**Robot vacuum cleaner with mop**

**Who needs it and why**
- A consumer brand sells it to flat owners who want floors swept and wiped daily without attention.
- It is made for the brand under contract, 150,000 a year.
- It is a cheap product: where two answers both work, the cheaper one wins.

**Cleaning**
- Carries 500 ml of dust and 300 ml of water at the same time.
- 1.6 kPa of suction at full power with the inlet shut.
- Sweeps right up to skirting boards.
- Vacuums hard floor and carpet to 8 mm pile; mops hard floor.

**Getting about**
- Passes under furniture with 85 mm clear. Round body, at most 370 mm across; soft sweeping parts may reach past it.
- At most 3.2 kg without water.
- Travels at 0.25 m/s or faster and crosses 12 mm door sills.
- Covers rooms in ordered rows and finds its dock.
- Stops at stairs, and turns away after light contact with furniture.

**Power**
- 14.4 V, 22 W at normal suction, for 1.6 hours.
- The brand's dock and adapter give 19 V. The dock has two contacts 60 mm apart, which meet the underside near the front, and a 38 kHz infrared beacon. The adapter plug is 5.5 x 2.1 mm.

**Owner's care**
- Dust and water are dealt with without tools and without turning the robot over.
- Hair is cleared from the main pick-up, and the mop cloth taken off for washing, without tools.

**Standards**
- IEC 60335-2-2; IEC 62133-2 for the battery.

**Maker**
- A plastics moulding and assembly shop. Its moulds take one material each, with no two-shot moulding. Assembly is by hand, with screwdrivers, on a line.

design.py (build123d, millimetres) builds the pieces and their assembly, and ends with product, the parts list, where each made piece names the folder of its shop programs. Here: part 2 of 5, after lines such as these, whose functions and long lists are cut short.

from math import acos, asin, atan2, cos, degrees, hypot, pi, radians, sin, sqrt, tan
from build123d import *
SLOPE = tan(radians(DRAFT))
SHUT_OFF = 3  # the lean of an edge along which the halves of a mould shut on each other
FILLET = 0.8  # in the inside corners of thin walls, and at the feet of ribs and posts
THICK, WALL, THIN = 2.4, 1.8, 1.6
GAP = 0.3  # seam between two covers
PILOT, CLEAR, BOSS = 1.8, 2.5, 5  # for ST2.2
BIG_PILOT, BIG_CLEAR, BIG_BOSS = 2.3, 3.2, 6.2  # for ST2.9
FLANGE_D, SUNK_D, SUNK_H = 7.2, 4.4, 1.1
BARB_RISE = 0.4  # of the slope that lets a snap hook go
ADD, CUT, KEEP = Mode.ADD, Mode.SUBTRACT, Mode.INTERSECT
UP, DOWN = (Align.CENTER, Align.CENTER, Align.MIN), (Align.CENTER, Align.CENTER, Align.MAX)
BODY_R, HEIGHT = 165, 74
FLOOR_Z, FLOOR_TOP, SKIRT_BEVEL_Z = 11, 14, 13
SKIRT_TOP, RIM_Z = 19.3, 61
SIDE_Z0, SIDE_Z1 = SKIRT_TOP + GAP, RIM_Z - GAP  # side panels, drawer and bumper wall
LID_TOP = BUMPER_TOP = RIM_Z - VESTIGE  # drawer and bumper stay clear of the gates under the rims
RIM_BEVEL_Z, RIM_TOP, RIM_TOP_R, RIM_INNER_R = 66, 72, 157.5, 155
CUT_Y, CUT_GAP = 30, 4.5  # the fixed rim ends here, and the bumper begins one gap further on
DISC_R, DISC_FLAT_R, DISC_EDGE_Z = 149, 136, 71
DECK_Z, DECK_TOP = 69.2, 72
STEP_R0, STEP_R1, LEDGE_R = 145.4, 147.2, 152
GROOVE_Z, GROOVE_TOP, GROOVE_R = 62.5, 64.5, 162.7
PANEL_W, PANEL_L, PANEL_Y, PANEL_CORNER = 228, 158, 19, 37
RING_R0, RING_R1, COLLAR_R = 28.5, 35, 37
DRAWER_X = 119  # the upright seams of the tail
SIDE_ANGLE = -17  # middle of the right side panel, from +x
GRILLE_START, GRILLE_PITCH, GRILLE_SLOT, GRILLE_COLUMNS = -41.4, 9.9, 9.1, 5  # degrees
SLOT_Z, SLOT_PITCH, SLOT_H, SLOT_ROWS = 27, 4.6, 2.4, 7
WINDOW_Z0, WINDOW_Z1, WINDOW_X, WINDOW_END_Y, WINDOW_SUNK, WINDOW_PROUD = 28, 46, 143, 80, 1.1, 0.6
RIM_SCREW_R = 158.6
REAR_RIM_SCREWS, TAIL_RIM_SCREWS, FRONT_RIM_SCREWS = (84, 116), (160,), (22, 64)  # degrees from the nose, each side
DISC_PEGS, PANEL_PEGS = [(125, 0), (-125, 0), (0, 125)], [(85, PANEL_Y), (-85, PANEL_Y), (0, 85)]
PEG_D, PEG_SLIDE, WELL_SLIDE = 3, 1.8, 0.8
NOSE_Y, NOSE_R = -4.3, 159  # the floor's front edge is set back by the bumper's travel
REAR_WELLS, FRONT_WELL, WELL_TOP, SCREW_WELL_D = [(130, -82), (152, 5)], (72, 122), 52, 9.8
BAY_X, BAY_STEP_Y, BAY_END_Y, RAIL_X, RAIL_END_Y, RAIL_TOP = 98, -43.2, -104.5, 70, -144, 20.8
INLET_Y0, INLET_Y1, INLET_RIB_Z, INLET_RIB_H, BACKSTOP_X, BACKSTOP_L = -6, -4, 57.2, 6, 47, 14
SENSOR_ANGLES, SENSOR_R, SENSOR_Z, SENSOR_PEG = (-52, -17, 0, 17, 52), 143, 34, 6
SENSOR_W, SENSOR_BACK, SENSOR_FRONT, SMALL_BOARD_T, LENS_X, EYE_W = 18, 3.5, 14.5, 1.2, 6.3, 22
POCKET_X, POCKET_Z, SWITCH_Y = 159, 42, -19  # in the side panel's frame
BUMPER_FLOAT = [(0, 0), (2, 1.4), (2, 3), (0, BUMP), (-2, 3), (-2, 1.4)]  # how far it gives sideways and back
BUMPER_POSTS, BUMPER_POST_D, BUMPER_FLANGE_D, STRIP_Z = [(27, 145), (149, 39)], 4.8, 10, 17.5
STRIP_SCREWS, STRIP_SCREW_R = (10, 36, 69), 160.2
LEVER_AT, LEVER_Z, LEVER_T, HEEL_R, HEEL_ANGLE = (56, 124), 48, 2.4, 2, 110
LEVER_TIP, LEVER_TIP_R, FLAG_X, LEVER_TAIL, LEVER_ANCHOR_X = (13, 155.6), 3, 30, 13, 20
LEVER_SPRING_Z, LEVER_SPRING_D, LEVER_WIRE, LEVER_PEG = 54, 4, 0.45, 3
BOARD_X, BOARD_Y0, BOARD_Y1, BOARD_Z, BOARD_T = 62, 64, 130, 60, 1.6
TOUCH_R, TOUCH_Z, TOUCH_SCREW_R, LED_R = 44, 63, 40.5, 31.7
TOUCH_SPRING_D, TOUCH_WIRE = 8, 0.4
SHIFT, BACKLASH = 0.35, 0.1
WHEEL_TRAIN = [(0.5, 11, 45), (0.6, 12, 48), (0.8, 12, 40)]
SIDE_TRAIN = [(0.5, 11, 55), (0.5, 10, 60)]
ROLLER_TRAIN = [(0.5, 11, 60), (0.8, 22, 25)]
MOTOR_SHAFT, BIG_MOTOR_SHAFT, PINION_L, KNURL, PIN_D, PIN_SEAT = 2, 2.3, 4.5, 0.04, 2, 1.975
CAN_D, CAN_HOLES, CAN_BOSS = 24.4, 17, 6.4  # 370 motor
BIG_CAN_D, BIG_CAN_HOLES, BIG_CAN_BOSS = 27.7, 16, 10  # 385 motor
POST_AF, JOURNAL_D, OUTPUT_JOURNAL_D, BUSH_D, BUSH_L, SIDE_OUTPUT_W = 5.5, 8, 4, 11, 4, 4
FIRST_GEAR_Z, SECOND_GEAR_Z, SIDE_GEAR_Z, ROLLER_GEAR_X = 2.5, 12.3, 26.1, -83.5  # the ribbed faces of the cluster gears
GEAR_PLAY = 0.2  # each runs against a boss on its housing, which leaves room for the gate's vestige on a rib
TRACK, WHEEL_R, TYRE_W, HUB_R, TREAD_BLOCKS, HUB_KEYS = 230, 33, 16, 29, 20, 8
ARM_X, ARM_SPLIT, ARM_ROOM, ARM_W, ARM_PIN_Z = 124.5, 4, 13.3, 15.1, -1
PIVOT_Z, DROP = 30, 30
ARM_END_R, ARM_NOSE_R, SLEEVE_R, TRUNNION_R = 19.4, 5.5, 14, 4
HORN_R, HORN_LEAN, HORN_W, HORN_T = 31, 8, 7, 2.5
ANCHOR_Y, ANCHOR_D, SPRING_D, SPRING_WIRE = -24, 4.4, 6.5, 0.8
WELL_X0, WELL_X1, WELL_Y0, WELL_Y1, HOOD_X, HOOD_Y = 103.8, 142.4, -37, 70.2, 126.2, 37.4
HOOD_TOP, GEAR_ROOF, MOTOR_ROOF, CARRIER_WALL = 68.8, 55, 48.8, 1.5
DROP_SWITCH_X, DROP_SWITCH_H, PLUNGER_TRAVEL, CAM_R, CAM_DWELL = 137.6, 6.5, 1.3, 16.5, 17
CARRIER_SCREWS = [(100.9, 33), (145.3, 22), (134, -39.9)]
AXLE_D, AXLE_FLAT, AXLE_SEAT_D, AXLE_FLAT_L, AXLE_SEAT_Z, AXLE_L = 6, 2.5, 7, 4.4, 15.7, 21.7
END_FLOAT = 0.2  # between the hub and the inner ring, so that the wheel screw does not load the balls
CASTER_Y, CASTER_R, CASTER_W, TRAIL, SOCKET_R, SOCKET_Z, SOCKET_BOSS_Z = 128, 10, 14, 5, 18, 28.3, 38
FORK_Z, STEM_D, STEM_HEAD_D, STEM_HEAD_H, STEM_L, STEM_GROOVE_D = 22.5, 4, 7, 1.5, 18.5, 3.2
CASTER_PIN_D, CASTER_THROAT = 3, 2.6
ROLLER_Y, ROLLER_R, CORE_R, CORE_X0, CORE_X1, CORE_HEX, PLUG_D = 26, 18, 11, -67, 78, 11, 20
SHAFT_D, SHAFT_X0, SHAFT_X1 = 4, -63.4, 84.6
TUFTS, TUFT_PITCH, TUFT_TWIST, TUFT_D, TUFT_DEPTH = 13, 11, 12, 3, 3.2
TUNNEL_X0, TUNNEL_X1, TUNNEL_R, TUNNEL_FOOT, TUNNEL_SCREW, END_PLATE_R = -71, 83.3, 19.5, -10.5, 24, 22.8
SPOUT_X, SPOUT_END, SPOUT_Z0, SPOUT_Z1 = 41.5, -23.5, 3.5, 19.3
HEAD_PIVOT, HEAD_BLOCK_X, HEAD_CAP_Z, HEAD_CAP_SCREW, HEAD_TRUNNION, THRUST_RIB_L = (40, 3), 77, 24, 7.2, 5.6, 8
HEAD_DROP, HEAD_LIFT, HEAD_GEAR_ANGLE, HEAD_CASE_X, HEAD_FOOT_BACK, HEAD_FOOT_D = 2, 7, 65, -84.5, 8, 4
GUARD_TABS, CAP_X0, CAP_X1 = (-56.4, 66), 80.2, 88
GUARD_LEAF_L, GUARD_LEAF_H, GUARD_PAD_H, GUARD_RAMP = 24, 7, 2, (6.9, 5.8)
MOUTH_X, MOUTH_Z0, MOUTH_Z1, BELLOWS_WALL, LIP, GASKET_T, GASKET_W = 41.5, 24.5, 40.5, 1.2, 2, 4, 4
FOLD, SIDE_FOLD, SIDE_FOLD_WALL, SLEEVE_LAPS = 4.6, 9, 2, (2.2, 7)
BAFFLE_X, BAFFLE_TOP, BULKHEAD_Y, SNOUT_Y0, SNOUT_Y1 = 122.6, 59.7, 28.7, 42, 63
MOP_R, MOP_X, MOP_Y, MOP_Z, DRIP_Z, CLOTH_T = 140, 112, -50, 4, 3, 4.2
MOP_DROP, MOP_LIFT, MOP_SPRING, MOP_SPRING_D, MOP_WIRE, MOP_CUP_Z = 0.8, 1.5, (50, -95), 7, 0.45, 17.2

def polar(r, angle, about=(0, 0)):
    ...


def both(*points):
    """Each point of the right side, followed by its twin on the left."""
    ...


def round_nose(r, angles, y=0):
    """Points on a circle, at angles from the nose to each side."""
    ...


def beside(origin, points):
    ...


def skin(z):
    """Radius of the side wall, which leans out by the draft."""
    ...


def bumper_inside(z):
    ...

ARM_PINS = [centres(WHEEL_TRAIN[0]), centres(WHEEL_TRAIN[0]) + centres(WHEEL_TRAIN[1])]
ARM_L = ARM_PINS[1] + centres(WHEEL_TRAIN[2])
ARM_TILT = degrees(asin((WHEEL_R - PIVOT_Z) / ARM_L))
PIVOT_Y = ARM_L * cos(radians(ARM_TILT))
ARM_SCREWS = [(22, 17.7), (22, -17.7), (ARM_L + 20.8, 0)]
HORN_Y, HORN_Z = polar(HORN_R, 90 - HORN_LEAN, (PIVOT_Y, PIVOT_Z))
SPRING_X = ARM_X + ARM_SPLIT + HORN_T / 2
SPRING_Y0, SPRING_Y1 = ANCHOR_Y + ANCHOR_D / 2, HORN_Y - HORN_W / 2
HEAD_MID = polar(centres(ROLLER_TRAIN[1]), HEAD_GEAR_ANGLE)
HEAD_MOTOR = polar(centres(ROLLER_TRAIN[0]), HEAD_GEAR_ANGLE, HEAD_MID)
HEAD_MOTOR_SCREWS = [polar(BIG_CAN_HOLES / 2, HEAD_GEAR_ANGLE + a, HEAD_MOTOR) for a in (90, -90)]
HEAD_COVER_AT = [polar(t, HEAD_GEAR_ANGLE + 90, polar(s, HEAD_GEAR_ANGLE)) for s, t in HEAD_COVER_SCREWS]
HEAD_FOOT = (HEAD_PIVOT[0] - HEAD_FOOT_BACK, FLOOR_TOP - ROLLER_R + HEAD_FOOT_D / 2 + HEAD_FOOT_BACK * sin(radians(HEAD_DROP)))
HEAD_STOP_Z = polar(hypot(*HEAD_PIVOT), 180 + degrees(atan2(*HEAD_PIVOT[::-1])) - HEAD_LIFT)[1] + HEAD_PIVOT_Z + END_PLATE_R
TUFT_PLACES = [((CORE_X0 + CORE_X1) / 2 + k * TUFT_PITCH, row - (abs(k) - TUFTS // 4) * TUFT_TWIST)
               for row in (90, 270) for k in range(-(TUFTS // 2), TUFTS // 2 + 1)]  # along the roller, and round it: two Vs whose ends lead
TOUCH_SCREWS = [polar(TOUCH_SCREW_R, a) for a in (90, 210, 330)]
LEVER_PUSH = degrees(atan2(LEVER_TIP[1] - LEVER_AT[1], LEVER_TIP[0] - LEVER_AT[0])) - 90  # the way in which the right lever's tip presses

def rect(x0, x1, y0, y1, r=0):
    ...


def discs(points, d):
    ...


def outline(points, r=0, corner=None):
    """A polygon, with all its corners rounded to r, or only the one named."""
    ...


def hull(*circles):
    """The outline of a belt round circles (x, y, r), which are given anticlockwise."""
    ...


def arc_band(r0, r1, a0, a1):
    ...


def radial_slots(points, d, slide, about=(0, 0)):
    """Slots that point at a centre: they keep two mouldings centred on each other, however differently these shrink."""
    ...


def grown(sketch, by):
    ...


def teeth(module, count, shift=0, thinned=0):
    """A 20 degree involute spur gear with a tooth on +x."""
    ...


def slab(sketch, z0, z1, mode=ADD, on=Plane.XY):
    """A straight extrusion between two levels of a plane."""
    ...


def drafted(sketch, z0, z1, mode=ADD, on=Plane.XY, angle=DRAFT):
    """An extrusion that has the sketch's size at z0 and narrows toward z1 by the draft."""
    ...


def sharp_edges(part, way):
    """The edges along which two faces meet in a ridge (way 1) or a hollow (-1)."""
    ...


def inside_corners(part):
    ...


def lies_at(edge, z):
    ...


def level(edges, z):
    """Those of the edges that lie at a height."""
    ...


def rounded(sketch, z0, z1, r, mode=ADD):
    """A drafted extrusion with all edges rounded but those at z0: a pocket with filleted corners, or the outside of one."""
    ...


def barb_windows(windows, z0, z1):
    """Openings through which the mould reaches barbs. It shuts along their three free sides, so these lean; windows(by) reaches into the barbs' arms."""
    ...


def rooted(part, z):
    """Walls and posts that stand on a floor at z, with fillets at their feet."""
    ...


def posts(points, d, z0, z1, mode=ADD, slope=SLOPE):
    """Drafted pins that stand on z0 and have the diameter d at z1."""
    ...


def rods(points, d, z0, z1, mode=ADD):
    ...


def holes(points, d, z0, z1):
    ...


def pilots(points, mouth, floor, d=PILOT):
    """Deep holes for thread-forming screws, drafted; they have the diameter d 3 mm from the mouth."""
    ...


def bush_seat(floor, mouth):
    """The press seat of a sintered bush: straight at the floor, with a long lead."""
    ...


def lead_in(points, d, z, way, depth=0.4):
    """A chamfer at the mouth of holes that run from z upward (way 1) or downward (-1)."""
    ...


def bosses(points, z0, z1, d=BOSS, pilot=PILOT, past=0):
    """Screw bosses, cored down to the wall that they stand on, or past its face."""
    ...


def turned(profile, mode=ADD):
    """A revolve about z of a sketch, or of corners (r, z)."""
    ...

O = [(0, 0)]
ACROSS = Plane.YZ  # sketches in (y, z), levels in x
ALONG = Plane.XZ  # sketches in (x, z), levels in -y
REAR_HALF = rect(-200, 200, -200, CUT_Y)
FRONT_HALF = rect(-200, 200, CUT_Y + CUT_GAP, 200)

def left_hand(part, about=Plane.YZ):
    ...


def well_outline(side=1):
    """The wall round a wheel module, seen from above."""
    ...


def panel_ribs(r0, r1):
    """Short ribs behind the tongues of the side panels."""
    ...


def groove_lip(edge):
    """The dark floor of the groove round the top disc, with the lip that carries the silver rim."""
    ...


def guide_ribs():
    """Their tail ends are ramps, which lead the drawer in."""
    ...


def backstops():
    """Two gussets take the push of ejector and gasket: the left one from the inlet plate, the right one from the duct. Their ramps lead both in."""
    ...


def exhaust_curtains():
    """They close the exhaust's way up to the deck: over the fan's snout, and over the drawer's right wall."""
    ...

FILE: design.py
def make_upper_housing():
    with BuildPart() as p:
        turned(groove_lip(STEP_R1 - 1))
        drafted(REAR_HALF, GROOVE_Z, DECK_TOP, KEEP)
        turned([(RING_R1 + 0.25, DECK_Z), (DISC_FLAT_R - 0.3, DECK_Z), (STEP_R0, 67), (STEP_R0 + 0.1, GROOVE_Z), (STEP_R1, GROOVE_Z), (STEP_R1 - 0.1, 69.3),
                (DISC_FLAT_R, DECK_TOP), (COLLAR_R, DECK_TOP), (COLLAR_R, HEIGHT), (RING_R1 + 0.31, HEIGHT)])
        # the ledge under the bumper's lip
        slab(arc_band(STEP_R0 + 0.1, STEP_R1, 12, 168), GROOVE_Z - 2.5, GROOVE_Z)
        slab(arc_band(STEP_R1 - 0.1, LEDGE_R, 12, 168), GROOVE_Z - 2.5, GROOVE_Z - 0.5)
        drafted(panel_ribs(159.1, 160.8), GROOVE_Z, 59)
        # ribs that stiffen the deck, guide the drawer and hold the inlet plate down
        add([guide_ribs(), backstops(), exhaust_curtains()])
        with BuildSketch() as ribs:
            for y in (-55, -95):
                add(rect(-RAIL_X, -8, y - 0.7, y + 0.7))
                add(rect(8, RAIL_X, y - 0.7, y + 0.7))
        drafted(ribs.sketch, DECK_Z, RIM_Z + 2)
        stop = Pos(TUNNEL_X1 + WALL / 2, ROLLER_Y) * (rect(-2.5, 2.5, -0.8, 0.8) + rect(-0.8, 0.8, -3, 3))
        drafted(stop, DECK_Z, HEAD_STOP_Z + 0.02)  # the brush head rises against this
        for side in (1, -1):  # these hold the drop switches down
            drafted(rect(side * (DROP_SWITCH_X - 1.2), side * (DROP_SWITCH_X + 2.5), PIVOT_Y - 0.6, PIVOT_Y + 0.9), GROOVE_Z - 2, MOTOR_ROOF + DROP_SWITCH_H)
        bosses(both(*REAR_WELLS), GROOVE_Z, WELL_TOP, BIG_BOSS, BIG_PILOT)
        bosses(both(FRONT_WELL), DECK_Z - 0.3, WELL_TOP, BIG_BOSS, BIG_PILOT, past=-1)
        bosses(TOUCH_SCREWS, DECK_Z, TOUCH_Z + SMALL_BOARD_T, past=0.8)
        holes(round_nose(RIM_SCREW_R, REAR_RIM_SCREWS), CLEAR, GROOVE_Z, GROOVE_TOP)
        holes(round_nose(RIM_SCREW_R, TAIL_RIM_SCREWS), 2.3, GROOVE_Z, GROOVE_TOP)
        lead_in(round_nose(RIM_SCREW_R, TAIL_RIM_SCREWS), 2.3, GROOVE_Z, 1, SUNK_H)  # sunk, as the drawer passes under them
        for pegs, middle in ((DISC_PEGS, (0, 0)), (PANEL_PEGS, (0, PANEL_Y))):
            slab(radial_slots(pegs, PEG_D + 0.2, PEG_SLIDE, middle), DECK_Z, DECK_TOP, CUT)
    return p.part


def panel_outline(by=0):
    return rect(-PANEL_W / 2 - by, PANEL_W / 2 + by, PANEL_Y - PANEL_L / 2 - by, PANEL_Y + PANEL_L / 2 + by, PANEL_CORNER + by)


def make_top_disc():
    with BuildPart() as p:
        with BuildSketch() as section:
            with BuildLine():
                Polyline((DISC_FLAT_R, HEIGHT), (0, HEIGHT), (0, DECK_TOP), (DISC_FLAT_R, DECK_TOP))
                TangentArc((DISC_FLAT_R, HEIGHT), (DISC_R, DISC_EDGE_Z), tangent=(1, 0))
                TangentArc((DISC_FLAT_R, DECK_TOP), (DISC_R, DISC_EDGE_Z - 2), tangent=(1, 0))
                Line((DISC_R, DISC_EDGE_Z), (DISC_R, DISC_EDGE_Z - 2))
            make_face()
        turned(section.sketch)
        slab(panel_outline(0.4), DECK_TOP - 1, HEIGHT, CUT)
        rods(DISC_PEGS, PEG_D, DECK_Z + 0.2, DECK_TOP)
    return p.part


def make_top_panel():
    with BuildPart() as p:
        slab(panel_outline(), DECK_TOP, HEIGHT)
        holes(O, 2 * (COLLAR_R + GAP), DECK_TOP, HEIGHT)
        chamfer(p.faces().sort_by(Axis.Z)[-1].edges(), 0.3)
        rods(PANEL_PEGS, PEG_D, DECK_Z + 0.2, DECK_TOP)
    return p.part


def make_light_ring():
    foot, seat = TOUCH_Z + SMALL_BOARD_T, DECK_Z - THIN
    with BuildPart() as p:
        turned([(RING_R0, seat), (RING_R0 + 1.4, seat), (RING_R0 + 1.5, DECK_TOP), (RING_R1 - 1.6, DECK_TOP), (RING_R1 - 1.5, seat), (RING_R1 + 0.3, seat),
                (RING_R1 + 0.4, foot), (COLLAR_R - 0.1, foot), (COLLAR_R, DECK_Z), (RING_R1, DECK_Z), (RING_R1 - 0.05, HEIGHT), (RING_R0 + 0.06, HEIGHT)])
    return p.part


def make_centre_cap():
    foot, seat, r = TOUCH_Z + SMALL_BOARD_T, DECK_Z - THIN, RING_R0 - 0.15
    under = foot + TOUCH_SPRING_L
    with BuildPart() as p:
        with BuildSketch() as section:
            with BuildLine():
                Polyline((0, HEIGHT + 0.3), (0, under), (r - 1.7, under), (r - 1.6, foot), (r, foot), (r, seat - THIN), (r + 1.5, seat - THIN), (r + 1.5, seat), (r, seat), (r - 0.06, HEIGHT - 0.2))
                TangentArc((0, HEIGHT + 0.3), (r - 0.06, HEIGHT - 0.2), tangent=(1, 0))
            make_face()
        turned(section.sketch)
        fillet([edge for edge in inside_corners(p.part) if not lies_at(edge, seat)], FILLET)  # the light ring bears on the flange's top
    return p.part


def rim(half, screws):
    outside = [(BODY_R, RIM_Z), (BODY_R - 0.06, RIM_BEVEL_Z), (RIM_TOP_R, RIM_TOP), (RIM_INNER_R, RIM_TOP), (RIM_INNER_R, 70.1)]
    points, knee = round_nose(RIM_SCREW_R, screws), (BODY_R - WALL - 0.05, 65.1)
    with BuildPart() as p:
        posts(points, 4.6, RIM_TOP, GROOVE_TOP)
        turned([(RIM_INNER_R, RIM_Z), (BODY_R - 1, RIM_Z), (BODY_R - 1, RIM_BEVEL_Z), (RIM_TOP_R - 0.4, RIM_TOP - 0.5), (RIM_INNER_R, RIM_TOP - 0.5)], KEEP)
        turned(outline(outside + [(157, 70.1), knee, (BODY_R - WALL, RIM_Z)], WALL, knee))
        drafted(half, RIM_Z, RIM_TOP + 1, KEEP, angle=SHUT_OFF)  # the mould shuts along its ends, so these lean
        holes(points, PILOT, GROOVE_TOP, 69.5)
    return p.part


def make_rear_rim():
    return rim(REAR_HALF, REAR_RIM_SCREWS + TAIL_RIM_SCREWS)


def make_front_rim():
    return rim(FRONT_HALF, FRONT_RIM_SCREWS)


def side_panel():
    """The right side wall between drawer and bumper, with a tongue above and below, turned so that its middle lies on +x."""
    turn = Rot(0, 0, -SIDE_ANGLE)
    with BuildPart() as p:
        turned([(160.5, FLOOR_TOP), (162.6 - FILLET, FLOOR_TOP), (162.4, FLOOR_TOP + FILLET), (162.4, SIDE_Z0), (162.6, SIDE_Z0), (162.6, SIDE_Z0 + 2), (160.5, SIDE_Z0 + 2)])
        turned([(161, SIDE_Z1 - 2), (163.1, SIDE_Z1 - 2), (163.1, SIDE_Z1), (162.9, SIDE_Z1), (162.9, GROOVE_Z - 0.1), (161, GROOVE_Z - 0.1)])
        slab(turn * rect(DRAWER_X + 4, 200, -200, CUT_Y - 2.5), 0, HEIGHT, KEEP)
        add(side_wall())
    return p.part


def side_wall():
    with BuildPart() as p:
        turned([(skin(SIDE_Z0) - THICK, SIDE_Z0), (skin(SIDE_Z0), SIDE_Z0), (skin(SIDE_Z1), SIDE_Z1), (skin(SIDE_Z1) - THICK, SIDE_Z1)])
        slab(Rot(0, 0, -SIDE_ANGLE) * rect(DRAWER_X + GAP, 200, -113.4, CUT_Y), 0, HEIGHT, KEEP)
    return p.part


def make_grille_panel():
    with BuildPart() as p:
        add(side_panel())
        with BuildSketch(ACROSS.offset(140)):
            for column in range(GRILLE_COLUMNS):
                start = GRILLE_START - SIDE_ANGLE + column * GRILLE_PITCH
                y0, y1 = (polar(BODY_R, a)[1] for a in (start, start + GRILLE_SLOT))
                with Locations(*[((y0 + y1) / 2, SLOT_Z + row * SLOT_PITCH) for row in range(SLOT_ROWS)]):
                    SlotOverall(y1 - y0, SLOT_H)
        extrude(amount=30, mode=CUT)
    return p.part


def switch_pocket(by=0):
    return rect(SWITCH_Y - 13 - by, 8 + by, POCKET_Z - 10 - by, POCKET_Z + 10 + by, 3 + by)


def make_switch_panel():  # pocket, switch and jack
    with BuildPart() as p:
        drafted(switch_pocket(WALL), BODY_R, POCKET_X - THIN, on=ACROSS)
        rods(O, 2 * (BODY_R - 1.2), 0, HEIGHT, KEEP)
        add(side_panel())
        drafted(switch_pocket(), BODY_R + 1, POCKET_X, CUT, ACROSS)
        slab(rect(SWITCH_Y - 9.55, SWITCH_Y + 9.55, POCKET_Z - 6.4, POCKET_Z + 6.4), POCKET_X - THIN, POCKET_X, CUT, ACROSS)  # KCD1 rocker
        slab(discs([(0, POCKET_Z)], 8.2), POCKET_X - THIN, POCKET_X, CUT, ACROSS)  # M8 jack
        mirror(about=Plane.YZ, mode=Mode.REPLACE)
    return p.part


FOAM_R, FOAM_T, FOAM_ANGLE, FOAM_Z0, FOAM_Z1 = 159.3, 3, 50, 23.5, 58


def make_exhaust_foam():
    with BuildPart() as p:
        slab(arc_band(FOAM_R, FOAM_R + FOAM_T, -FOAM_ANGLE / 2, FOAM_ANGLE / 2), FOAM_Z0, FOAM_Z1)
    return p.part


# ======== Bumper
def window_band(by=0):
    """The infrared window as seen from the front."""
    return rect(-WINDOW_X - by, WINDOW_X + by, WINDOW_Z0 - by, WINDOW_Z1 + by, 3 + by)


def sensor_eyes():
    """Each eye, as seen from the front, takes in its board's line of sight through the whole wall."""
    with BuildSketch() as s:
        for a in SENSOR_ANGLES:
            aside = [way * EYE_W / 2 - NOSE_Y * sin(radians(a)) for way in (-1, 1)]
            xs = [r * sin(radians(a) + asin(t / r)) for t in aside for r in (bumper_inside(SENSOR_Z), skin(SENSOR_Z) - WINDOW_SUNK)]
            ends = [min(xs), max(xs)]
            add(rect(ends[0] - 0.3, ends[1] + 0.3, WINDOW_Z0 + 5, WINDOW_Z1 - 2, 1.5))
    return s.sketch


def lever_pads():
    """Two slanted ribs, each square to its lever's stroke: a knock from one side presses that side's lever and leaves the other."""
    with BuildPart() as p:
        drafted(Pos(*LEVER_TIP) * Rot(0, 0, LEVER_PUSH) * rect(LEVER_TIP_R - 0.12, LEVER_TIP_R + 1.7, -3.4, 8), GROOVE_Z, LEVER_Z - 1.5)
        rods(O, 2 * GROOVE_R - 0.4, LEVER_Z - 2, GROOVE_Z, KEEP)
        mirror(about=Plane.YZ)
    return p.part


def make_bumper():
    screws = round_nose(STRIP_SCREW_R, STRIP_SCREWS)
    with BuildPart() as p:
        # six tubes for the strip's screws, cored from above
        posts(screws, 5, GROOVE_Z, SKIRT_TOP)
        rods(O, 2 * GROOVE_R - 0.4, SKIRT_TOP, GROOVE_Z, KEEP)
        turned([(bumper_inside(SIDE_Z0), SIDE_Z0), (skin(SIDE_Z0), SIDE_Z0), (skin(BUMPER_TOP), BUMPER_TOP), (GROOVE_R + 0.04, BUMPER_TOP), (GROOVE_R, GROOVE_Z),
                (bumper_inside(GROOVE_Z), GROOVE_Z)])
        fillet([edge for edge in inside_corners(p.part) if edge.bounding_box().size.Z > 1], FILLET)
        (edge, *lip), neck = groove_lip(LEDGE_R - 0.5), [(161, GROOVE_Z), (161, BUMPER_TOP), (bumper_inside(58), 58), (GROOVE_R - 0.5, 58), (GROOVE_R - 0.5, GROOVE_Z)]
        turned(outline([edge, *neck, *lip], FILLET, neck[0]))
        add(lever_pads())
        for end in (SKIRT_TOP, HEIGHT):
            with BuildPart(mode=CUT):
                slab(rect(-190, 190, -190, CUT_Y + CUT_GAP + 5), BUMPER_TOP, end)
                drafted(FRONT_HALF, BUMPER_TOP, end, CUT)
        pilots(screws, SKIRT_TOP, 27.5)
        posts(screws, 2.3, GROOVE_TOP, 38, CUT)
        holes(round_nose(RIM_SCREW_R, FRONT_RIM_SCREWS), CLEAR, GROOVE_Z, GROOVE_TOP)
        add(window_shell(2, 0.2), mode=CUT)
        drafted(sensor_eyes(), -BODY_R, -80, CUT, ALONG)
    return p.part


def window_shell(proud, by=0):
    with BuildPart() as p:
        turned([(skin(SIDE_Z0) - WINDOW_SUNK, SIDE_Z0), (skin(SIDE_Z0) + proud, SIDE_Z0), (skin(SIDE_Z1) + proud, SIDE_Z1), (skin(SIDE_Z1) - WINDOW_SUNK, SIDE_Z1)])
        drafted(window_band(by), -BODY_R - proud, by - WINDOW_END_Y, KEEP, ALONG)
    return p.part


def make_bumper_window():
    return window_shell(WINDOW_PROUD)


def make_bumper_strip():
    (x0, y0), (x1, y1) = BUMPER_POSTS
    screws, r = round_nose(STRIP_SCREW_R, STRIP_SCREWS), BUMPER_POST_D / 2 + 0.1
    with BuildPart() as p:
        turned([(157.5, STRIP_Z), (162.6, STRIP_Z), (162.7, 12.5), (163.4, 12.5), (skin(14), 14), (skin(SKIRT_TOP), SKIRT_TOP), (157.5, SKIRT_TOP)])
        fillet(inside_corners(p.part), FILLET)
        drafted(FRONT_HALF, SKIRT_TOP, FLOOR_Z, KEEP)
        slab(outline([(-105, FLOOR_Z), (105, FLOOR_Z), (70, STRIP_Z), (-70, STRIP_Z)]), -100, -BODY_R, CUT, ALONG)  # clears a step
        with BuildSketch() as tongues:
            add(rect(x0 - 6.3, x0 + 6.3, y0 - 4.5, 159.5, 3))
            add(rect(x1 - 3.6, 155, CUT_Y + CUT_GAP + 0.1, y1 + 9))
            mirror(about=Plane.YZ)
        slab(tongues.sketch, STRIP_Z, SKIRT_TOP)
        for side in (1, -1):  # room for the wheel wells' corners
            slab(Pos(side * BUMPER_FLOAT[2][0], BUMPER_FLOAT[2][1]) * grown(well_outline(side), 0.5), STRIP_Z, SKIRT_TOP, CUT)
        # it floats on its posts; the V at the back of each slot centres it
        for post in both(*BUMPER_POSTS):
            slab(hull(*[(x, y, r) for x, y in beside(post, BUMPER_FLOAT)]), STRIP_Z, SKIRT_TOP, CUT)
        holes(screws, 2.3, STRIP_Z, SKIRT_TOP)
        lead_in(screws, 2.3, STRIP_Z, 1, SUNK_H)
        holes(screws, 2.3 + 2 * SUNK_H, STRIP_Z - FILLET, STRIP_Z)
    return p.part


def make_right_lever():
    top = LEVER_Z + LEVER_T
    tip = (LEVER_TIP[0] - LEVER_AT[0], LEVER_TIP[1] - LEVER_AT[1])
    flag = FLAG_X - LEVER_AT[0]
    heel = polar(SCREW_WELL_D / 2 + GAP + HEEL_R, HEEL_ANGLE, (FRONT_WELL[0] - LEVER_AT[0], FRONT_WELL[1] - LEVER_AT[1]))
    with BuildPart() as p:
        slab(hull((0, 0, 4.8), (*tip, LEVER_TIP_R), (flag, 0, 3.5)), LEVER_Z, top)
        slab(hull((0, 0, 4.4), (0, -LEVER_TAIL, 3)), LEVER_Z, top)
        slab(hull((0, 0, 3), (*heel, HEEL_R)), LEVER_Z, top)  # it rests on the screw well while the bumper is off
        posts(O, 8.4, top, BOARD_Z - GAP)
        posts([(0, -LEVER_TAIL)], LEVER_PEG, top, BOARD_Z - 0.5)
        drafted(rect(flag - 0.8, flag + 0.8, -3, 0.7), top, BOARD_Z - 2.5)  # leaves the beam at half the bumper's travel
        posts(O, BOSS + 0.25, LEVER_Z, BOARD_Z, CUT)
    return p.part


def make_left_lever():
    return left_hand(make_right_lever())


def coil(outer, wire, length):
    with BuildPart() as p:
        rods(O, outer, 0, length)
        holes(O, outer - 2 * wire, 0, length)
    return p.part


LEVER_SPRING_L = LEVER_AT[0] - LEVER_ANCHOR_X - LEVER_PEG - 0.1
TOUCH_SPRING_L = DECK_Z - BOARD_Z - BOARD_T
MOP_SPRING_L = MOP_CUP_Z - MOP_Z - THICK


def make_lever_spring():
    return coil(LEVER_SPRING_D, LEVER_WIRE, LEVER_SPRING_L)


def make_suspension_spring():
    return coil(SPRING_D, SPRING_WIRE, SPRING_Y1 - SPRING_Y0)


def make_mop_spring():
    return coil(MOP_SPRING_D, MOP_WIRE, MOP_SPRING_L)


def make_touch_spring():
    return coil(TOUCH_SPRING_D, TOUCH_WIRE, TOUCH_SPRING_L)


# ======== Gears
def root_of(module, count, shift):
    return module * (count / 2 - 1.25 + shift)


def shift_of(stage):
    return SHIFT if stage[1] < 17 else 0


def pinion_for(stage, shaft):
    with BuildPart() as p:
        slab(teeth(*stage[:2], SHIFT), 0, PINION_L)
        holes(O, shaft, 0, PINION_L)
    return p.part


def make_motor_pinion():
    return pinion_for(WHEEL_TRAIN[0], MOTOR_SHAFT)


def make_roller_pinion():
    return pinion_for(ROLLER_TRAIN[0], BIG_MOTOR_SHAFT)


def gear_wheel(stage, width, hub_r):
    """A toothed rim on z = 0 with a web of 2 mm at its top, and six ribs."""
    module, _, count = stage
    inner = root_of(module, count, -shift_of(stage)) - 1.5
    slab(teeth(module, count, -shift_of(stage), BACKLASH), 0, width)
    if inner > hub_r + 3:
        with BuildSketch() as pockets:
            Circle(inner)
            Circle(hub_r, mode=CUT)
            with PolarLocations(0, 3):
                Rectangle(2 * inner + 1, 1.2, mode=CUT)
            fillet(pockets.vertices(), FILLET + 0.1)
        rounded(pockets.sketch, 0, width - 2, FILLET, CUT)


def cluster(first, second, width, pinion_l):
    """The wheel of one stage with the pinion of the next, free on a 2 mm pin."""
    top, inner = width + pinion_l, root_of(second[0], second[1], shift_of(second)) - 1.5
    with BuildPart() as p:
        gear_wheel(first, width, 2.6)
        slab(teeth(second[0], second[1], shift_of(second)), width, top)
        if inner > 4:
            turned([(2.7, width), (inner - 0.1, width), (inner, top), (2.6, top)], CUT)
        rods(O, 3.9, top, top + GAP)
        holes(O, PIN_D + 0.1, 0, top + GAP)
    return p.part


def make_first_gear():
    return cluster(WHEEL_TRAIN[0], WHEEL_TRAIN[1], 4, 6.3)


def make_second_gear():
    return cluster(WHEEL_TRAIN[1], WHEEL_TRAIN[2], 4, 6)


def make_axle_gear():
    with BuildPart() as p:
        gear_wheel(WHEEL_TRAIN[2], 5.5, 6)
        holes(O, AXLE_SEAT_D - 0.08, 0, 5.5)
        lead_in(O, AXLE_SEAT_D - 0.08, 0, 1)
    return p.part


def make_side_gear():
    return cluster(*SIDE_TRAIN, 3.5, 5)


def make_roller_gear():
    return cluster(*ROLLER_TRAIN, 4, 6)


def output_gear(stage, width, journal_l, post_l, hub_l):
    """A wheel on z = 0 with a journal and a square post below it, and a hub and a small journal above."""
    end, top = -journal_l - post_l, width + hub_l
    with BuildPart() as p:
        gear_wheel(stage, width, JOURNAL_D / 2 + 1.1)
        rods(O, JOURNAL_D - 0.1, -journal_l, 0)
        rods(O, JOURNAL_D + 2, -GAP, 0)
        drafted(rect(-POST_AF / 2, POST_AF / 2, -POST_AF / 2, POST_AF / 2, 0.5), -journal_l, end)
        posts(O, 5.6, width, top)
        rods(O, OUTPUT_JOURNAL_D, top, top + 1.9)
        pilots(O, end, -1)
        pilots(O, top + 1.9, 1)
    return p.part


def make_side_output_gear():
    return output_gear(SIDE_TRAIN[1], SIDE_OUTPUT_W, 6.6, 4.2, 5.1)


def make_roller_output_gear():
    return output_gear(ROLLER_TRAIN[1], 3.5, 4.6, 5.2, 5.5)


# ======== Wheel modules. The arm's x runs from the pivot to the axle, its z outward.
def arm_outline(by=0):
    return hull((0, CAN_HOLES / 2, ARM_NOSE_R + by), (0, -CAN_HOLES / 2, ARM_NOSE_R + by), (ARM_L, 0, ARM_END_R + by))

def make_gear_case():
    pins, axle, sleeve_end = [(s, 0) for s in ARM_PINS], [(ARM_L, 0)], WELL_X0 - ARM_X - 0.5
    with BuildPart() as p:
        for face in (0, ARM_SPLIT):
            drafted(arm_outline(), WALL, face)
            drafted(discs(ARM_SCREWS, 6.8), WALL, face)
        rounded(arm_outline(-THIN), ARM_SPLIT, WALL, FILLET, CUT)
        rods(pins, BOSS, ARM_PIN_Z - 0.8, 0)
        # the motor's sleeve is the inner pivot
        turned([(0, sleeve_end), (SLEEVE_R, sleeve_end), (SLEEVE_R + 0.05, sleeve_end + 2.6), (SLEEVE_R + 0.7, sleeve_end + 2.6), (SLEEVE_R + 1.05, WALL), (0, WALL)])
        posts(O, CAN_D + 0.2, sleeve_end, 0, CUT)
        holes(O, CAN_BOSS + 0.2, 0, WALL)
        holes([(0, CAN_HOLES / 2), (0, -CAN_HOLES / 2)], 3.2, 0, WALL)
        # seats of two 686 bearings
        posts(axle, 17, 0, -9.5)
        fillet([edge for edge in level(inside_corners(p.part), 0) if edge.geom_type == GeomType.CIRCLE and edge.arc_center.X > ARM_L - 1], FILLET)
        holes(axle, 11, -9.5, WALL)
        holes(axle, 12.97, -9.5, -4.5)
        holes(axle, 12.97, -3.2, WALL)
        lead_in(axle, 12.97, -9.5, 1)
        lead_in(axle, 12.97, WALL, -1)
        rods(pins[:1], BOSS, WALL, FIRST_GEAR_Z - GEAR_PLAY)
        holes(pins, PIN_SEAT, ARM_PIN_Z, WALL)
        holes(pins[:1], PIN_D + 0.2, WALL, FIRST_GEAR_Z)  # the thrust boss leads the pin in, and takes no press
        holes(ARM_SCREWS, CLEAR, 0, ARM_SPLIT)
        holes(ARM_SCREWS, 4.6, 0, WALL)
    return p.part


def drop_cam():
    """It holds the drop switch in while the arm works over sills, and frees it in the last five degrees."""
    up, r = ARM_TILT - 90, CAM_R + (DROP_SWITCH_X - ARM_X - ARM_SPLIT) * SLOPE
    with BuildSketch() as s:
        with BuildLine():
            ThreePointArc(polar(r, up + 6), polar(r, up), polar(r, up - CAM_DWELL))
            Polyline(polar(r, up - CAM_DWELL), polar(r - 1.9, up - CAM_DWELL - 11), polar(11, up - CAM_DWELL - 14), polar(12, up + 16), polar(r, up + 6))
        make_face()
    return s.sketch


def make_right_gear_lid():
    pins, horn = [(s, 0) for s in ARM_PINS], ARM_TILT - 90 - HORN_LEAN
    with BuildPart() as p:
        drafted(arm_outline(), ARM_SPLIT, ARM_W)
        drafted(drop_cam(), ARM_SPLIT, ARM_W)
        posts(ARM_SCREWS, 5.4, ARM_SPLIT, ARM_SPLIT + 9)
        drafted(hull((*polar(9, horn), HORN_W / 2), (*polar(HORN_R, horn), HORN_W / 2)), ARM_SPLIT, ARM_SPLIT + HORN_T)
        rounded(arm_outline(-THIN), ARM_SPLIT, ARM_ROOM, FILLET, CUT)
        holes([polar(HORN_R, horn)], 2.4, ARM_SPLIT, ARM_SPLIT + HORN_T)
        rods(O, 10.4, ARM_W, ARM_W + 0.7)
        posts(O, 2 * TRUNNION_R, ARM_W, WELL_X1 - ARM_X + 0.6)
        posts(O, 4.4, ARM_ROOM, WELL_X1 - ARM_X - 1, CUT)
        rods(pins, BOSS, ARM_W, ARM_W + 0.8)
        rods(pins[1:], BOSS, ARM_ROOM, SECOND_GEAR_Z + GEAR_PLAY)
        for pin, face in zip(pins, (ARM_ROOM, SECOND_GEAR_Z + GEAR_PLAY)):
            holes([pin], PIN_D + 0.05, face, ARM_W)
            lead_in([pin], PIN_D + 0.05, face, 1, 0.3)
        pilots(ARM_SCREWS, ARM_SPLIT, ARM_SPLIT + 9)
    return p.part


def make_left_gear_lid():
    return left_hand(make_right_gear_lid(), Plane.XZ)


def make_axle():
    with BuildPart() as p:
        r, seat = AXLE_D / 2, AXLE_SEAT_D / 2
        turned([(0, 0), (r - 0.3, 0), (r, 0.3), (r, AXLE_SEAT_Z), (seat, AXLE_SEAT_Z), (seat, AXLE_L - 0.3), (seat - 0.3, AXLE_L), (0, AXLE_L)])
        for side in (1, -1):
            slab(rect(side * AXLE_FLAT, side * AXLE_D, -r, r), 0, AXLE_FLAT_L - 0.1, CUT)
        turned([(0, 0), (1.5, 0), (1.5, 6.5), (1.25, 6.5), (1.25, 8), (0, 8.75)], CUT)  # M3
    return p.part


def hub_keys(by=0):
    with BuildSketch() as s:
        with PolarLocations(HUB_R, HUB_KEYS):
            Rectangle(1.6 + 2 * by, 2 + 2 * by)
    return s.sketch


def make_wheel_hub():
    half = TYRE_W / 2
    with BuildPart() as p:
        turned([(0, -6), (HUB_R - 1.9, -6), (HUB_R - 1.8, -half), (HUB_R + 0.1, -half), (HUB_R - 0.1, half), (HUB_R - 1.7, half), (HUB_R - 1.9, -4.2),
                (5.5, -4.2), (5.4, -0.5), (4.1, -0.5), (4.1, -END_FLOAT), (0, -END_FLOAT)])
        with BuildSketch() as spokes:
            with PolarLocations((HUB_R + 3.5) / 2, HUB_KEYS):
                Rectangle(HUB_R - 5.5, 1.2)
        slab(spokes.sketch, -4.2, -1.4)
        fillet([edge for edge in inside_corners(p.part) if edge.center().Z < -2], FILLET)
        drafted(hub_keys(), -half, half)
        with BuildSketch() as seat:
            Circle(AXLE_D / 2 + 0.03)
            Rectangle(2 * AXLE_FLAT + 0.06, 2 * AXLE_D, mode=KEEP)
        slab(seat.sketch, -AXLE_FLAT_L, -0.5, CUT)  # the screw draws it onto the axle's end
        holes(O, AXLE_D + 0.2, -0.5, 0)
        holes(O, 3.2, -6, 0)
    return p.part


def make_tyre():
    pitch = 360 / TREAD_BLOCKS
    with BuildPart() as p:
        rods(O, 2 * WHEEL_R - 3, -TYRE_W / 2, TYRE_W / 2)
        for row in (0, 1):
            with BuildSketch() as blocks:
                with PolarLocations(0, TREAD_BLOCKS, row * pitch / 2):
                    add(arc_band(WHEEL_R - 2, WHEEL_R, -0.33 * pitch, 0.33 * pitch))
            slab(blocks.sketch, 0, TYRE_W * (row - 0.5))
        holes(O, 2 * HUB_R - 1, -TYRE_W / 2, TYRE_W / 2)
        slab(hub_keys(), -TYRE_W / 2, TYRE_W / 2, CUT)
    return p.part


def carrier_blocks(wall):
    """The three roofs of the carrier: over the motor, the gearbox and the tyre."""
    for top, x1, y1 in ((MOTOR_ROOF, 200, 200), (GEAR_ROOF, 200, HOOD_Y), (HOOD_TOP, HOOD_X, HOOD_Y)):
        with BuildSketch() as plan:
            add(grown(well_outline(), -0.1 - wall))
            add(rect(0, x1 - wall, -200, y1 - wall), mode=KEEP)
        drafted(plan.sketch, PIVOT_Z, top - wall)


def carrier_room():
    with BuildPart() as p:
        carrier_blocks(CARRIER_WALL)
        fillet([edge for edge in sharp_edges(p.part, 1) if not lies_at(edge, PIVOT_Z)], FILLET)
    return p.part


def bearing_pads():
    """They surround the notches of the arm's pivot. The mould shuts on their faces, so these lean."""
    for r, x0, x1 in ((SLEEVE_R, WELL_X0 - 0.7, WELL_X0 + 3), (TRUNNION_R, WELL_X1 - 3, WELL_X1 + 0.3)):
        drafted(rect(x0, x1, PIVOT_Y - r - 1.2, PIVOT_Y + r + 1.2), PIVOT_Z, PIVOT_Z + r + 1.2, angle=SHUT_OFF)


def wheel_carrier():
    lean, switch = radians(DROP - HORN_LEAN), Pos(DROP_SWITCH_X, PIVOT_Y - 2.4)
    stop_y = PIVOT_Y - (MOTOR_ROOF - PIVOT_Z) * tan(lean) - HORN_W / 2 / cos(lean)
    with BuildPart() as p:
        carrier_blocks(0)
        fillet(inside_corners(p.part), FILLET)
        fillet(level(p.edges(), HOOD_TOP), FILLET + CARRIER_WALL)
        bearing_pads()
        for x, y in CARRIER_SCREWS:
            foot = (min(max(x, WELL_X0 + 1), WELL_X1 - 1), max(y, WELL_Y0 + 1))
            slab(hull((x, y, 3.1), (*foot, 3.6)), PIVOT_Z, PIVOT_Z + 2)
        add(carrier_room(), mode=CUT)
        holes(CARRIER_SCREWS, BIG_CLEAR, PIVOT_Z, PIVOT_Z + 2)
        slab(discs([(PIVOT_Y, PIVOT_Z)], 2 * SLEEVE_R + GAP), WELL_X0 - 1, WELL_X0 + 3, CUT, ACROSS)
        slab(discs([(PIVOT_Y, PIVOT_Z)], 2 * TRUNNION_R + GAP), WELL_X1 - 3, WELL_X1 + 1, CUT, ACROSS)
        # stops: a pad for the gearbox, and the end of the horn's slot
        slab(rect(SPRING_X - 2.5, SPRING_X + 0.5, -2, 2), WHEEL_R + ARM_END_R, GEAR_ROOF - 1)
        slab(rect(SPRING_X - 2, SPRING_X + 2, stop_y, HORN_Y + 4), MOTOR_ROOF - 2, MOTOR_ROOF, CUT)
        bosses([(SPRING_X, ANCHOR_Y)], GEAR_ROOF, HORN_Z + 2, ANCHOR_D)
        # pocket of the drop switch
        drafted(switch * rect(-4.25, 4.25, -7.8, 7.8), MOTOR_ROOF, MOTOR_ROOF + 5)
        drafted(switch * rect(-2.93, 2.93, -6.43, 6.43), MOTOR_ROOF + 5, MOTOR_ROOF, CUT)
        holes([(DROP_SWITCH_X, PIVOT_Y)], 3.2, MOTOR_ROOF - 2, MOTOR_ROOF)
    return p.part


def make_right_carrier():
    """Its baffle turns the fan's exhaust back to the grille."""
    x0, x1, y = BAFFLE_X, WELL_X1 - 0.5, SNOUT_Y1 + 0.2
    baffle = [(x0, y), (x1 - 3, y), (x1 - THIN + 0.3, y - 1.5), (x1 - THIN + 0.3, BULKHEAD_Y - 1), (x1, BULKHEAD_Y - 1), (x1, y - 0.9), (x1 - 2.4, y + THIN), (x0, y + THIN)]
    with BuildPart() as walls:
        drafted(outline(baffle), MOTOR_ROOF, BAFFLE_TOP)
    with BuildPart() as p:
        rooted(walls.part, MOTOR_ROOF)
        drafted(grown(well_outline(), -0.1), PIVOT_Z, HEIGHT, KEEP)
        slab(Pos(DROP_SWITCH_X, PIVOT_Y - 2.4) * rect(-3, 3, -6.5, 6.5), MOTOR_ROOF, MOTOR_ROOF + FILLET, CUT)
        drafted(rect(x0, x0 + THIN, HOOD_Y - 1, SNOUT_Y0 - 0.2), MOTOR_ROOF, BAFFLE_TOP)
        add(carrier_room(), mode=CUT)
        add(wheel_carrier())
    return p.part


def make_left_carrier():
    return left_hand(wheel_carrier())


# ======== Caster
def caster_jaw():
    """The roller's pin turns in this, and is prised out through its throat for cleaning."""
    return discs([(-TRAIL, CASTER_R)], CASTER_PIN_D + 0.15) + rect(-TRAIL - CASTER_THROAT / 2, -TRAIL + CASTER_THROAT / 2, CASTER_R - 5, CASTER_R)


def make_caster_fork():
    with BuildPart() as p:
        turned([(0, FORK_Z), (12, FORK_Z), (15.4, 17.3), (15.5, 12.5), (17.2, 12.5), (17.1, 18), (13, FORK_Z + 2), (4.1, FORK_Z + 2), (4, SOCKET_Z), (0, SOCKET_Z)])
        for side in (1, -1):
            drafted(rect(side * (CASTER_W / 2 + 0.2), side * 10, -TRAIL - 3.6, -TRAIL + 3.6), FORK_Z + 0.5, CASTER_R - 3.6)
        holes(O, STEM_D - 0.06, FORK_Z, SOCKET_Z)
        slab(caster_jaw(), -12, 12, CUT, ACROSS)
    return p.part


def make_caster_roller():
    half, bore = CASTER_W / 2, CASTER_PIN_D / 2 - 0.03
    with BuildPart() as p:
        with BuildSketch() as section:
            with BuildLine():
                ThreePointArc((CASTER_R - 1.6, -half + 0.5), (CASTER_R, 0), (CASTER_R - 1.6, half - 0.5))
                for way in (1, -1):
                    Polyline((CASTER_R - 1.6, way * (half - 0.5)), (7.1, way * (half - 0.5)), (7, way), (3.3, way), (3.2, way * half), (bore, way * half), (bore, 0))
            make_face()
        turned(section.sketch)
    return p.part


STEM_GROOVE_Z, STEM_GROOVE_W = SOCKET_BOSS_Z + 0.2 - FORK_Z, 0.65  # for a DIN 6799 clip 3.2


def make_caster_stem():
    r, groove = STEM_D / 2, STEM_GROOVE_D / 2
    with BuildPart() as p:
        turned([(0, -STEM_HEAD_H), (STEM_HEAD_D / 2, -STEM_HEAD_H), (STEM_HEAD_D / 2, 0), (r, 0), (r, STEM_GROOVE_Z), (groove, STEM_GROOVE_Z),
                (groove, STEM_GROOVE_Z + STEM_GROOVE_W), (r, STEM_GROOVE_Z + STEM_GROOVE_W), (r, STEM_L - 0.4), (r - 0.4, STEM_L), (0, STEM_L)])
    return p.part


# ======== Brush head. End plates and roller lie in the frame (y, z, x) about the roller's axis.
def arch(r, lean=0):
    """A half round on two legs that reach down to the guard."""
    with BuildSketch() as s:
        with BuildLine():
            ThreePointArc((r, 0), (0, r), (-r, 0))
            Polyline((-r, 0), (-r - lean, TUNNEL_FOOT), (r + lean, TUNNEL_FOOT), (r, 0))
        make_face()
    return s.sketch


def spout_section(by=0):
    return rect(-SPOUT_X - by, SPOUT_X + by, SPOUT_Z0 - by, SPOUT_Z1 + by, 3 + by)


TUNNEL_SCREWS = both((TUNNEL_SCREW, 0))


def make_brush_tunnel():
    with BuildPart() as p:
        slab(arch(TUNNEL_R + WALL, -0.15), TUNNEL_X0, TUNNEL_X1, on=ACROSS)
        drafted(spout_section(0.2), 4, -SPOUT_END, on=ALONG)
        for end, way in ((TUNNEL_X0, 1), (TUNNEL_X1, -1)):
            slab(hull((-TUNNEL_SCREW, 0, 2.5), (TUNNEL_SCREW, 0, 2.5)), end, end + way * 7, on=ACROSS)
            slab(discs(TUNNEL_SCREWS, PILOT), end, end + way * 5.5, CUT, ACROSS)
        for x in GUARD_TABS:
            # a ledge for the guard's front hook, and an eye for its rear catch
            slab(rect(x - 5, x + 5, 0, TUNNEL_R + 3), 0, WALL)
            slab(rect(x - 6.4, x + 6.4, -GUARD_Y - 2, 0) - rect(x - 4.4, x + 4.4, -GUARD_Y - 0.15, -TUNNEL_R - WALL), 0, WALL)
        slab(arch(TUNNEL_R, 0.15), TUNNEL_X0, TUNNEL_X1, CUT, ACROSS)
        drafted(spout_section(-1.5), -SPOUT_END, 4, CUT, ALONG)
    return p.part


def end_plate(face, way):
    """What both ends of the tunnel share: plate, pilot lip, arm and foot. way points outward."""
    with BuildSketch() as plate:
        add(arch(END_PLATE_R))
        add(discs(TUNNEL_SCREWS, 5))
        add(hull((TUNNEL_SCREW, 0, 3.4), (*HEAD_PIVOT, 4)))
        add(discs([HEAD_FOOT], HEAD_FOOT_D))
    slab(plate.sketch, face, face + way * WALL)
    drafted(arc_band(TUNNEL_R + WALL + 0.1, END_PLATE_R - 0.05, 100, 160), face, face - way * 2)
    holes(TUNNEL_SCREWS, CLEAR, face, face + way * WALL)


def trunnion(root, shoulder, end, back):
    posts([HEAD_PIVOT], 7.5, root, shoulder, slope=4 * SLOPE)
    posts([HEAD_PIVOT], HEAD_TRUNNION - 0.05, shoulder, end)
    posts([HEAD_PIVOT], 2.2, end, back, CUT)


def head_gear_outline(by=0):
    upper, lower = HEAD_MOTOR_SCREWS
    return hull((0, 0, 13 + by), (*HEAD_MID, 17.6 + by), (*lower, 5.6 + by), (*HEAD_MOTOR, BIG_CAN_BOSS / 2 + 2 + by), (*upper, 5.6 + by), (*HEAD_MID, 17.6 + by))


def make_head_gear_case():
    back = TUNNEL_X0 - WALL
    with BuildPart() as p:
        end_plate(TUNNEL_X0, -1)
        rods([HEAD_MOTOR], BIG_CAN_D, TUNNEL_X0, back)
        drafted(head_gear_outline(), TUNNEL_X0, HEAD_CASE_X)
        posts(HEAD_COVER_AT, BOSS, TUNNEL_X0, HEAD_CASE_X)
        rounded(head_gear_outline(-THIN), HEAD_CASE_X, back, FILLET, CUT)
        pilots(HEAD_COVER_AT, HEAD_CASE_X, back)
        posts(O, 14.3, back, TUNNEL_X0 - BUSH_L, slope=4 * SLOPE)
        bush_seat(TUNNEL_X0, TUNNEL_X0 - BUSH_L)
        slab(arc_band(16, TUNNEL_R - 0.2, HEAD_GEAR_ANGLE - 8, HEAD_GEAR_ANGLE + 8), TUNNEL_X0, TUNNEL_X0 + 1.2)  # the gear pin ends on this
        holes([HEAD_MID], PIN_SEAT, TUNNEL_X0, back)
        holes([HEAD_MOTOR], BIG_CAN_BOSS + 0.2, TUNNEL_X0, back - FILLET)
        holes(HEAD_MOTOR_SCREWS, 2.7, TUNNEL_X0, back)
        trunnion(back, -HEAD_BLOCK_X + 1.7, -HEAD_BLOCK_X - 2, TUNNEL_X0)
    return p.part


def make_head_gear_cover():
    back = HEAD_CASE_X - WALL
    with BuildPart() as p:
        slab(head_gear_outline(-0.15), HEAD_CASE_X, back)
        rods(HEAD_COVER_AT, BOSS, HEAD_CASE_X, back)
        rods([HEAD_MID], BOSS, ROLLER_GEAR_X - GEAR_PLAY, back - 1.7)
        holes([HEAD_MID], PIN_D + 0.05, ROLLER_GEAR_X, back - 0.9)
        holes(O, 4.2, HEAD_CASE_X, back)
        holes(HEAD_COVER_AT, CLEAR, HEAD_CASE_X, back)
    return p.part


def cap_outline(by=0):
    return arch(CORE_R + 0.5 + by)


def make_head_end_plate():
    with BuildPart() as p:
        end_plate(TUNNEL_X1, 1)
        slab(cap_outline(0.15), TUNNEL_X1, TUNNEL_X1 + WALL, CUT)
        trunnion(TUNNEL_X1, HEAD_BLOCK_X + 1.7, HEAD_BLOCK_X - 2, TUNNEL_X1 + WALL)
    return p.part


def make_pivot_cap():
    with BuildPart() as p:
        slab(hull((0, -HEAD_CAP_SCREW, 2.5), (0, HEAD_CAP_SCREW, 2.5)), 0, 2)
        slab(rect(-3, 3, -HEAD_CAP_SCREW + 2.5, HEAD_CAP_SCREW - 2.5), 0, 2, CUT)
        slab(rect(-1.5, 1.5, -HEAD_CAP_SCREW, HEAD_CAP_SCREW), 0, 2)
        holes([(0, -HEAD_CAP_SCREW), (0, HEAD_CAP_SCREW)], CLEAR, 0, 2)
    return p.part


def hexagon(af):
    return outline([polar(af / sqrt(3), a) for a in range(30, 390, 60)])


def blade_section(by=0):
    foot, neck = CORE_R - 2.9 - by, CORE_R - 1.5 + by
    half = [(foot, 2 + by), (neck, 2 + by), (neck, 0.6 + by), (ROLLER_R - 0.05, 0.5 + by)]
    return outline(half + [(x, -y) for x, y in half[::-1]])


def core_section():
    with BuildSketch() as s:
        Circle(CORE_R)
        add(hexagon(CORE_HEX), mode=CUT)
        with PolarLocations(0, 2):
            add(blade_section(0.05), mode=CUT)
    return s.sketch


def tuft_place(along, angle):
    return Pos(0, 0, along) * Rot(0, 0, angle) * Rot(0, 90, 0) * Pos(0, 0, CORE_R - TUFT_DEPTH)


def make_roller_core():
    with BuildPart() as p:
        slab(core_section(), CORE_X0, CORE_X1)
        with Locations(*[tuft_place(*at) for at in TUFT_PLACES]):
            Cylinder(TUFT_D / 2, TUFT_DEPTH + 1, align=UP, mode=CUT)
            Cone(0, TUFT_D / 2, 0.3 * TUFT_D, align=DOWN, mode=CUT)  # drill point
    return p.part


def make_roller_blade():
    with BuildPart() as p:
        slab(blade_section(), CORE_X0, CORE_X1)
    return p.part


def plug_spigot(face, inner_end):
    """The hexagon that is pressed into the roller's core, cored round a hub for the shaft."""
    way = 1 if inner_end > face else -1
    drafted(hexagon(CORE_HEX + 0.06), face, inner_end)
    turned([(3.1, inner_end), (4.4, inner_end), (4.3, inner_end - way * 5), (3.2, inner_end - way * 5)], CUT)


def make_drive_plug():
    end, half = TUNNEL_X0 + 0.7, POST_AF / 2 + 0.15
    with BuildPart() as p:
        posts(O, PLUG_D - 0.1, CORE_X0, end)
        plug_spigot(CORE_X0, SHAFT_X0 + 6)
        drafted(rect(-half, half, -half, half, 0.4), end, SHAFT_X0 - THIN, CUT)
        holes(O, SHAFT_D - 0.05, SHAFT_X0, SHAFT_X0 + 6)
        lead_in(O, SHAFT_D - 0.05, SHAFT_X0 + 6, -1, GAP)
        turned([(5.5, end), (8.4, end), (8.3, end + 1.5), (5.6, end + 1.5)], CUT)
    return p.part


def make_idler_plug():
    with BuildPart() as p:
        rods(O, PLUG_D, CORE_X1, CORE_X1 + THIN)
        plug_spigot(CORE_X1, CORE_X1 - 5.5)
        rods(O, 5.6, CORE_X1 + THIN, CAP_X0 + GAP)
        holes(O, SHAFT_D - 0.05, CORE_X1 - 5.5, CAP_X0 + GAP)
        lead_in(O, SHAFT_D - 0.05, CORE_X1 - 5.5, 1, GAP)
    return p.part


def make_bearing_cap():
    with BuildPart() as p:
        drafted(cap_outline(), CAP_X1, CAP_X0)
        with BuildSketch() as pocket:
            add(grown(cap_outline(), -THIN))
            Circle(6.3, mode=CUT)
        drafted(pocket.sketch, CAP_X1, CAP_X0 + THIN, CUT)
        fillet(inside_corners(p.part), FILLET)
        holes(O, 8.97, CAP_X0, CAP_X0 + GAP + 4)  # 684 bearing
        lead_in(O, 8.97, CAP_X0, 1, GAP)
        holes(O, 7.2, CAP_X0, CAP_X1 - THIN)
    return p.part


GUARD_Z, GUARD_Y, GUARD_HOOK_Y = TUNNEL_FOOT - 2, TUNNEL_R + 4.8, TUNNEL_R + 3.1


def barb(root, z, reach, rise=BARB_RISE):
    """The section of a snap hook whose arm has its inner face at root. Its catch slopes by the rise, so that a firm pull frees it; with none, it locks."""
    way = 1 if reach > root else -1
    slope = [(root + way * 0.3, z)] if rise else []
    return outline([(root - way * 0.5, z), *slope, (reach, z + rise), (reach, z + 0.8), (root - way * 0.1, z + 2.6), (root - way * 0.5, z + 2.6)])


def guard_windows(by=0):
    """The mould reaches the front hooks through these."""
    with BuildSketch() as s:
        add([rect(x - 4.9, x + 4.9, GUARD_HOOK_Y - 1.8, GUARD_HOOK_Y + by) for x in GUARD_TABS])
    return s.sketch


def guard_ramp(thickness):
    """The side view of the front edge, which rides up over sills."""
    (run, rise), y = GUARD_RAMP, TUNNEL_R + WALL
    return [(y, GUARD_Z), (y + run, GUARD_Z + rise), (y + run, GUARD_Z + rise + 0.8), (y + run - 1.3, GUARD_Z + rise + 0.8), (y + 0.1, GUARD_Z + thickness)]


def make_brush_guard():
    """Two hooks hold its front, and two leaves with square catches its rear. Their pads are pressed forward to take it off."""
    tab, x0, x1, top = GUARD_HOOK_Y, TUNNEL_X0 + 0.2, CAP_X1 + 2.2, WALL + 2.7
    with BuildPart() as p:
        for x in GUARD_TABS:
            drafted(rect(x - 5.5, x + 5.5, tab, tab + WALL), GUARD_Z, top)
        slab(outline(guard_ramp(2)[:2] + [(tab + 9, GUARD_Z)]), x0, x1, CUT, ACROSS)
        slab(rect(x0, x1, -GUARD_Y, TUNNEL_R + WALL + 0.05), GUARD_Z, TUNNEL_FOOT)
        slab(outline(guard_ramp(2)), x0, TUNNEL_X1 - 2.5, on=ACROSS)
        slab(rect(CORE_X0 - 0.4, CORE_X1 + 0.6, -15.6, 15.6), GUARD_Z, TUNNEL_FOOT, CUT)
        drafted(rect(CAP_X1 + 0.2, CAP_X1 + 2, -6, 6), TUNNEL_FOOT, -2)  # keeps the roller on its stub
        for x in (TUNNEL_X1 - 0.9, TUNNEL_X1 + WALL + 0.9):  # these straddle the end plate
            for side in (1, -1):
                slab(rect(x - 0.75, x + 0.75, side * 13, side * 18), TUNNEL_FOOT, TUNNEL_FOOT + 2.5)
        slab(rect(-20, 28, -TUNNEL_R - WALL - 1.5, -TUNNEL_R - WALL - 0.05), TUNNEL_FOOT, TUNNEL_FOOT + 2.5)  # locates it against the tunnel's rear wall
        for x in GUARD_TABS:
            inward = -1 if x > 0 else 1
            slab(barb(tab + 0.15, WALL + 0.05, tab - 0.9, 0), x - 4, x + 4, on=ACROSS)
            slab(rect(x - inward * 7.2, x + inward * GUARD_LEAF_L, -GUARD_Y - 1, -TUNNEL_R - WALL), GUARD_Z, TUNNEL_FOOT, CUT)
            drafted(rect(x - inward * 6, x + inward * (GUARD_LEAF_L + 4), -GUARD_Y, -tab), GUARD_Z, GUARD_Z + GUARD_LEAF_H)
            slab(rect(x - 6, x + 6, -GUARD_Y, -tab), GUARD_Z, GUARD_Z - GUARD_PAD_H)
            drafted(rect(x - 4.2, x + 4.2, -GUARD_Y, -tab), GUARD_Z, top)
            slab(barb(0.2 - GUARD_Y, WALL + 0.05, -GUARD_Y - 0.9, 0), x - 3.6, x + 3.6, on=ACROSS)
        barb_windows(guard_windows, GUARD_Z, WALL)
    return p.part


def lip_section():
    return outline([(-19.8, GUARD_Z), (-15.8, GUARD_Z), (-15.8, GUARD_Z - 1.2), (-18.6, GUARD_Z - 1.2), (-20.5, 0.3 - ROLLER_R), (-21.6, 0.3 - ROLLER_R)])


def make_guard_lip():
    with BuildPart() as p:
        slab(lip_section(), CORE_X0, CORE_X1)
    return p.part


def mouth(by=0):
    """The way through the inlet plate, as seen from behind."""
    return rect(-MOUTH_X - by, MOUTH_X + by, MOUTH_Z0 - by, MOUTH_Z1 + by, 3 + by)


LIP_Y, BELLOWS_Y0, BELLOWS_Y1 = INLET_Y0 - 0.8, INLET_Y1 + 0.8, ROLLER_Y + SPOUT_END
FOLD_Y = (BELLOWS_Y0 + BELLOWS_Y1) / 2


def bellows_body(share, mode=ADD):
    """One thin fold, deepest at the sides where the head's travel shears it, and a sleeve for the spout. share: 0 for its inside, 1 for its outside."""
    by, wide = share * BELLOWS_WALL, share * SIDE_FOLD_WALL
    z0, z1 = ROLLER_R + SPOUT_Z0 + 0.2, ROLLER_R + SPOUT_Z1 - 0.2
    ring = lambda x, low, high, r: rect(-x - wide, x + wide, low - by, high + by, r + by)
    sleeve = ring(SPOUT_X - 0.2, z0, z1, 2.8)
    fold = ring(MOUTH_X + SIDE_FOLD, (MOUTH_Z0 + z0) / 2 - FOLD, (MOUTH_Z1 + z1) / 2 + FOLD, 3 + FOLD)
    loft([ALONG.offset(-y) * section for y, section in ((BELLOWS_Y0, ring(MOUTH_X, MOUTH_Z0, MOUTH_Z1, 3)), (FOLD_Y, fold), (BELLOWS_Y1, sleeve))], ruled=True, mode=mode)
    slab(sleeve, -BELLOWS_Y1, -BELLOWS_Y1 - SLEEVE_LAPS[1], mode, ALONG)
    slab(mouth(by), -LIP_Y, -BELLOWS_Y0, mode, ALONG)
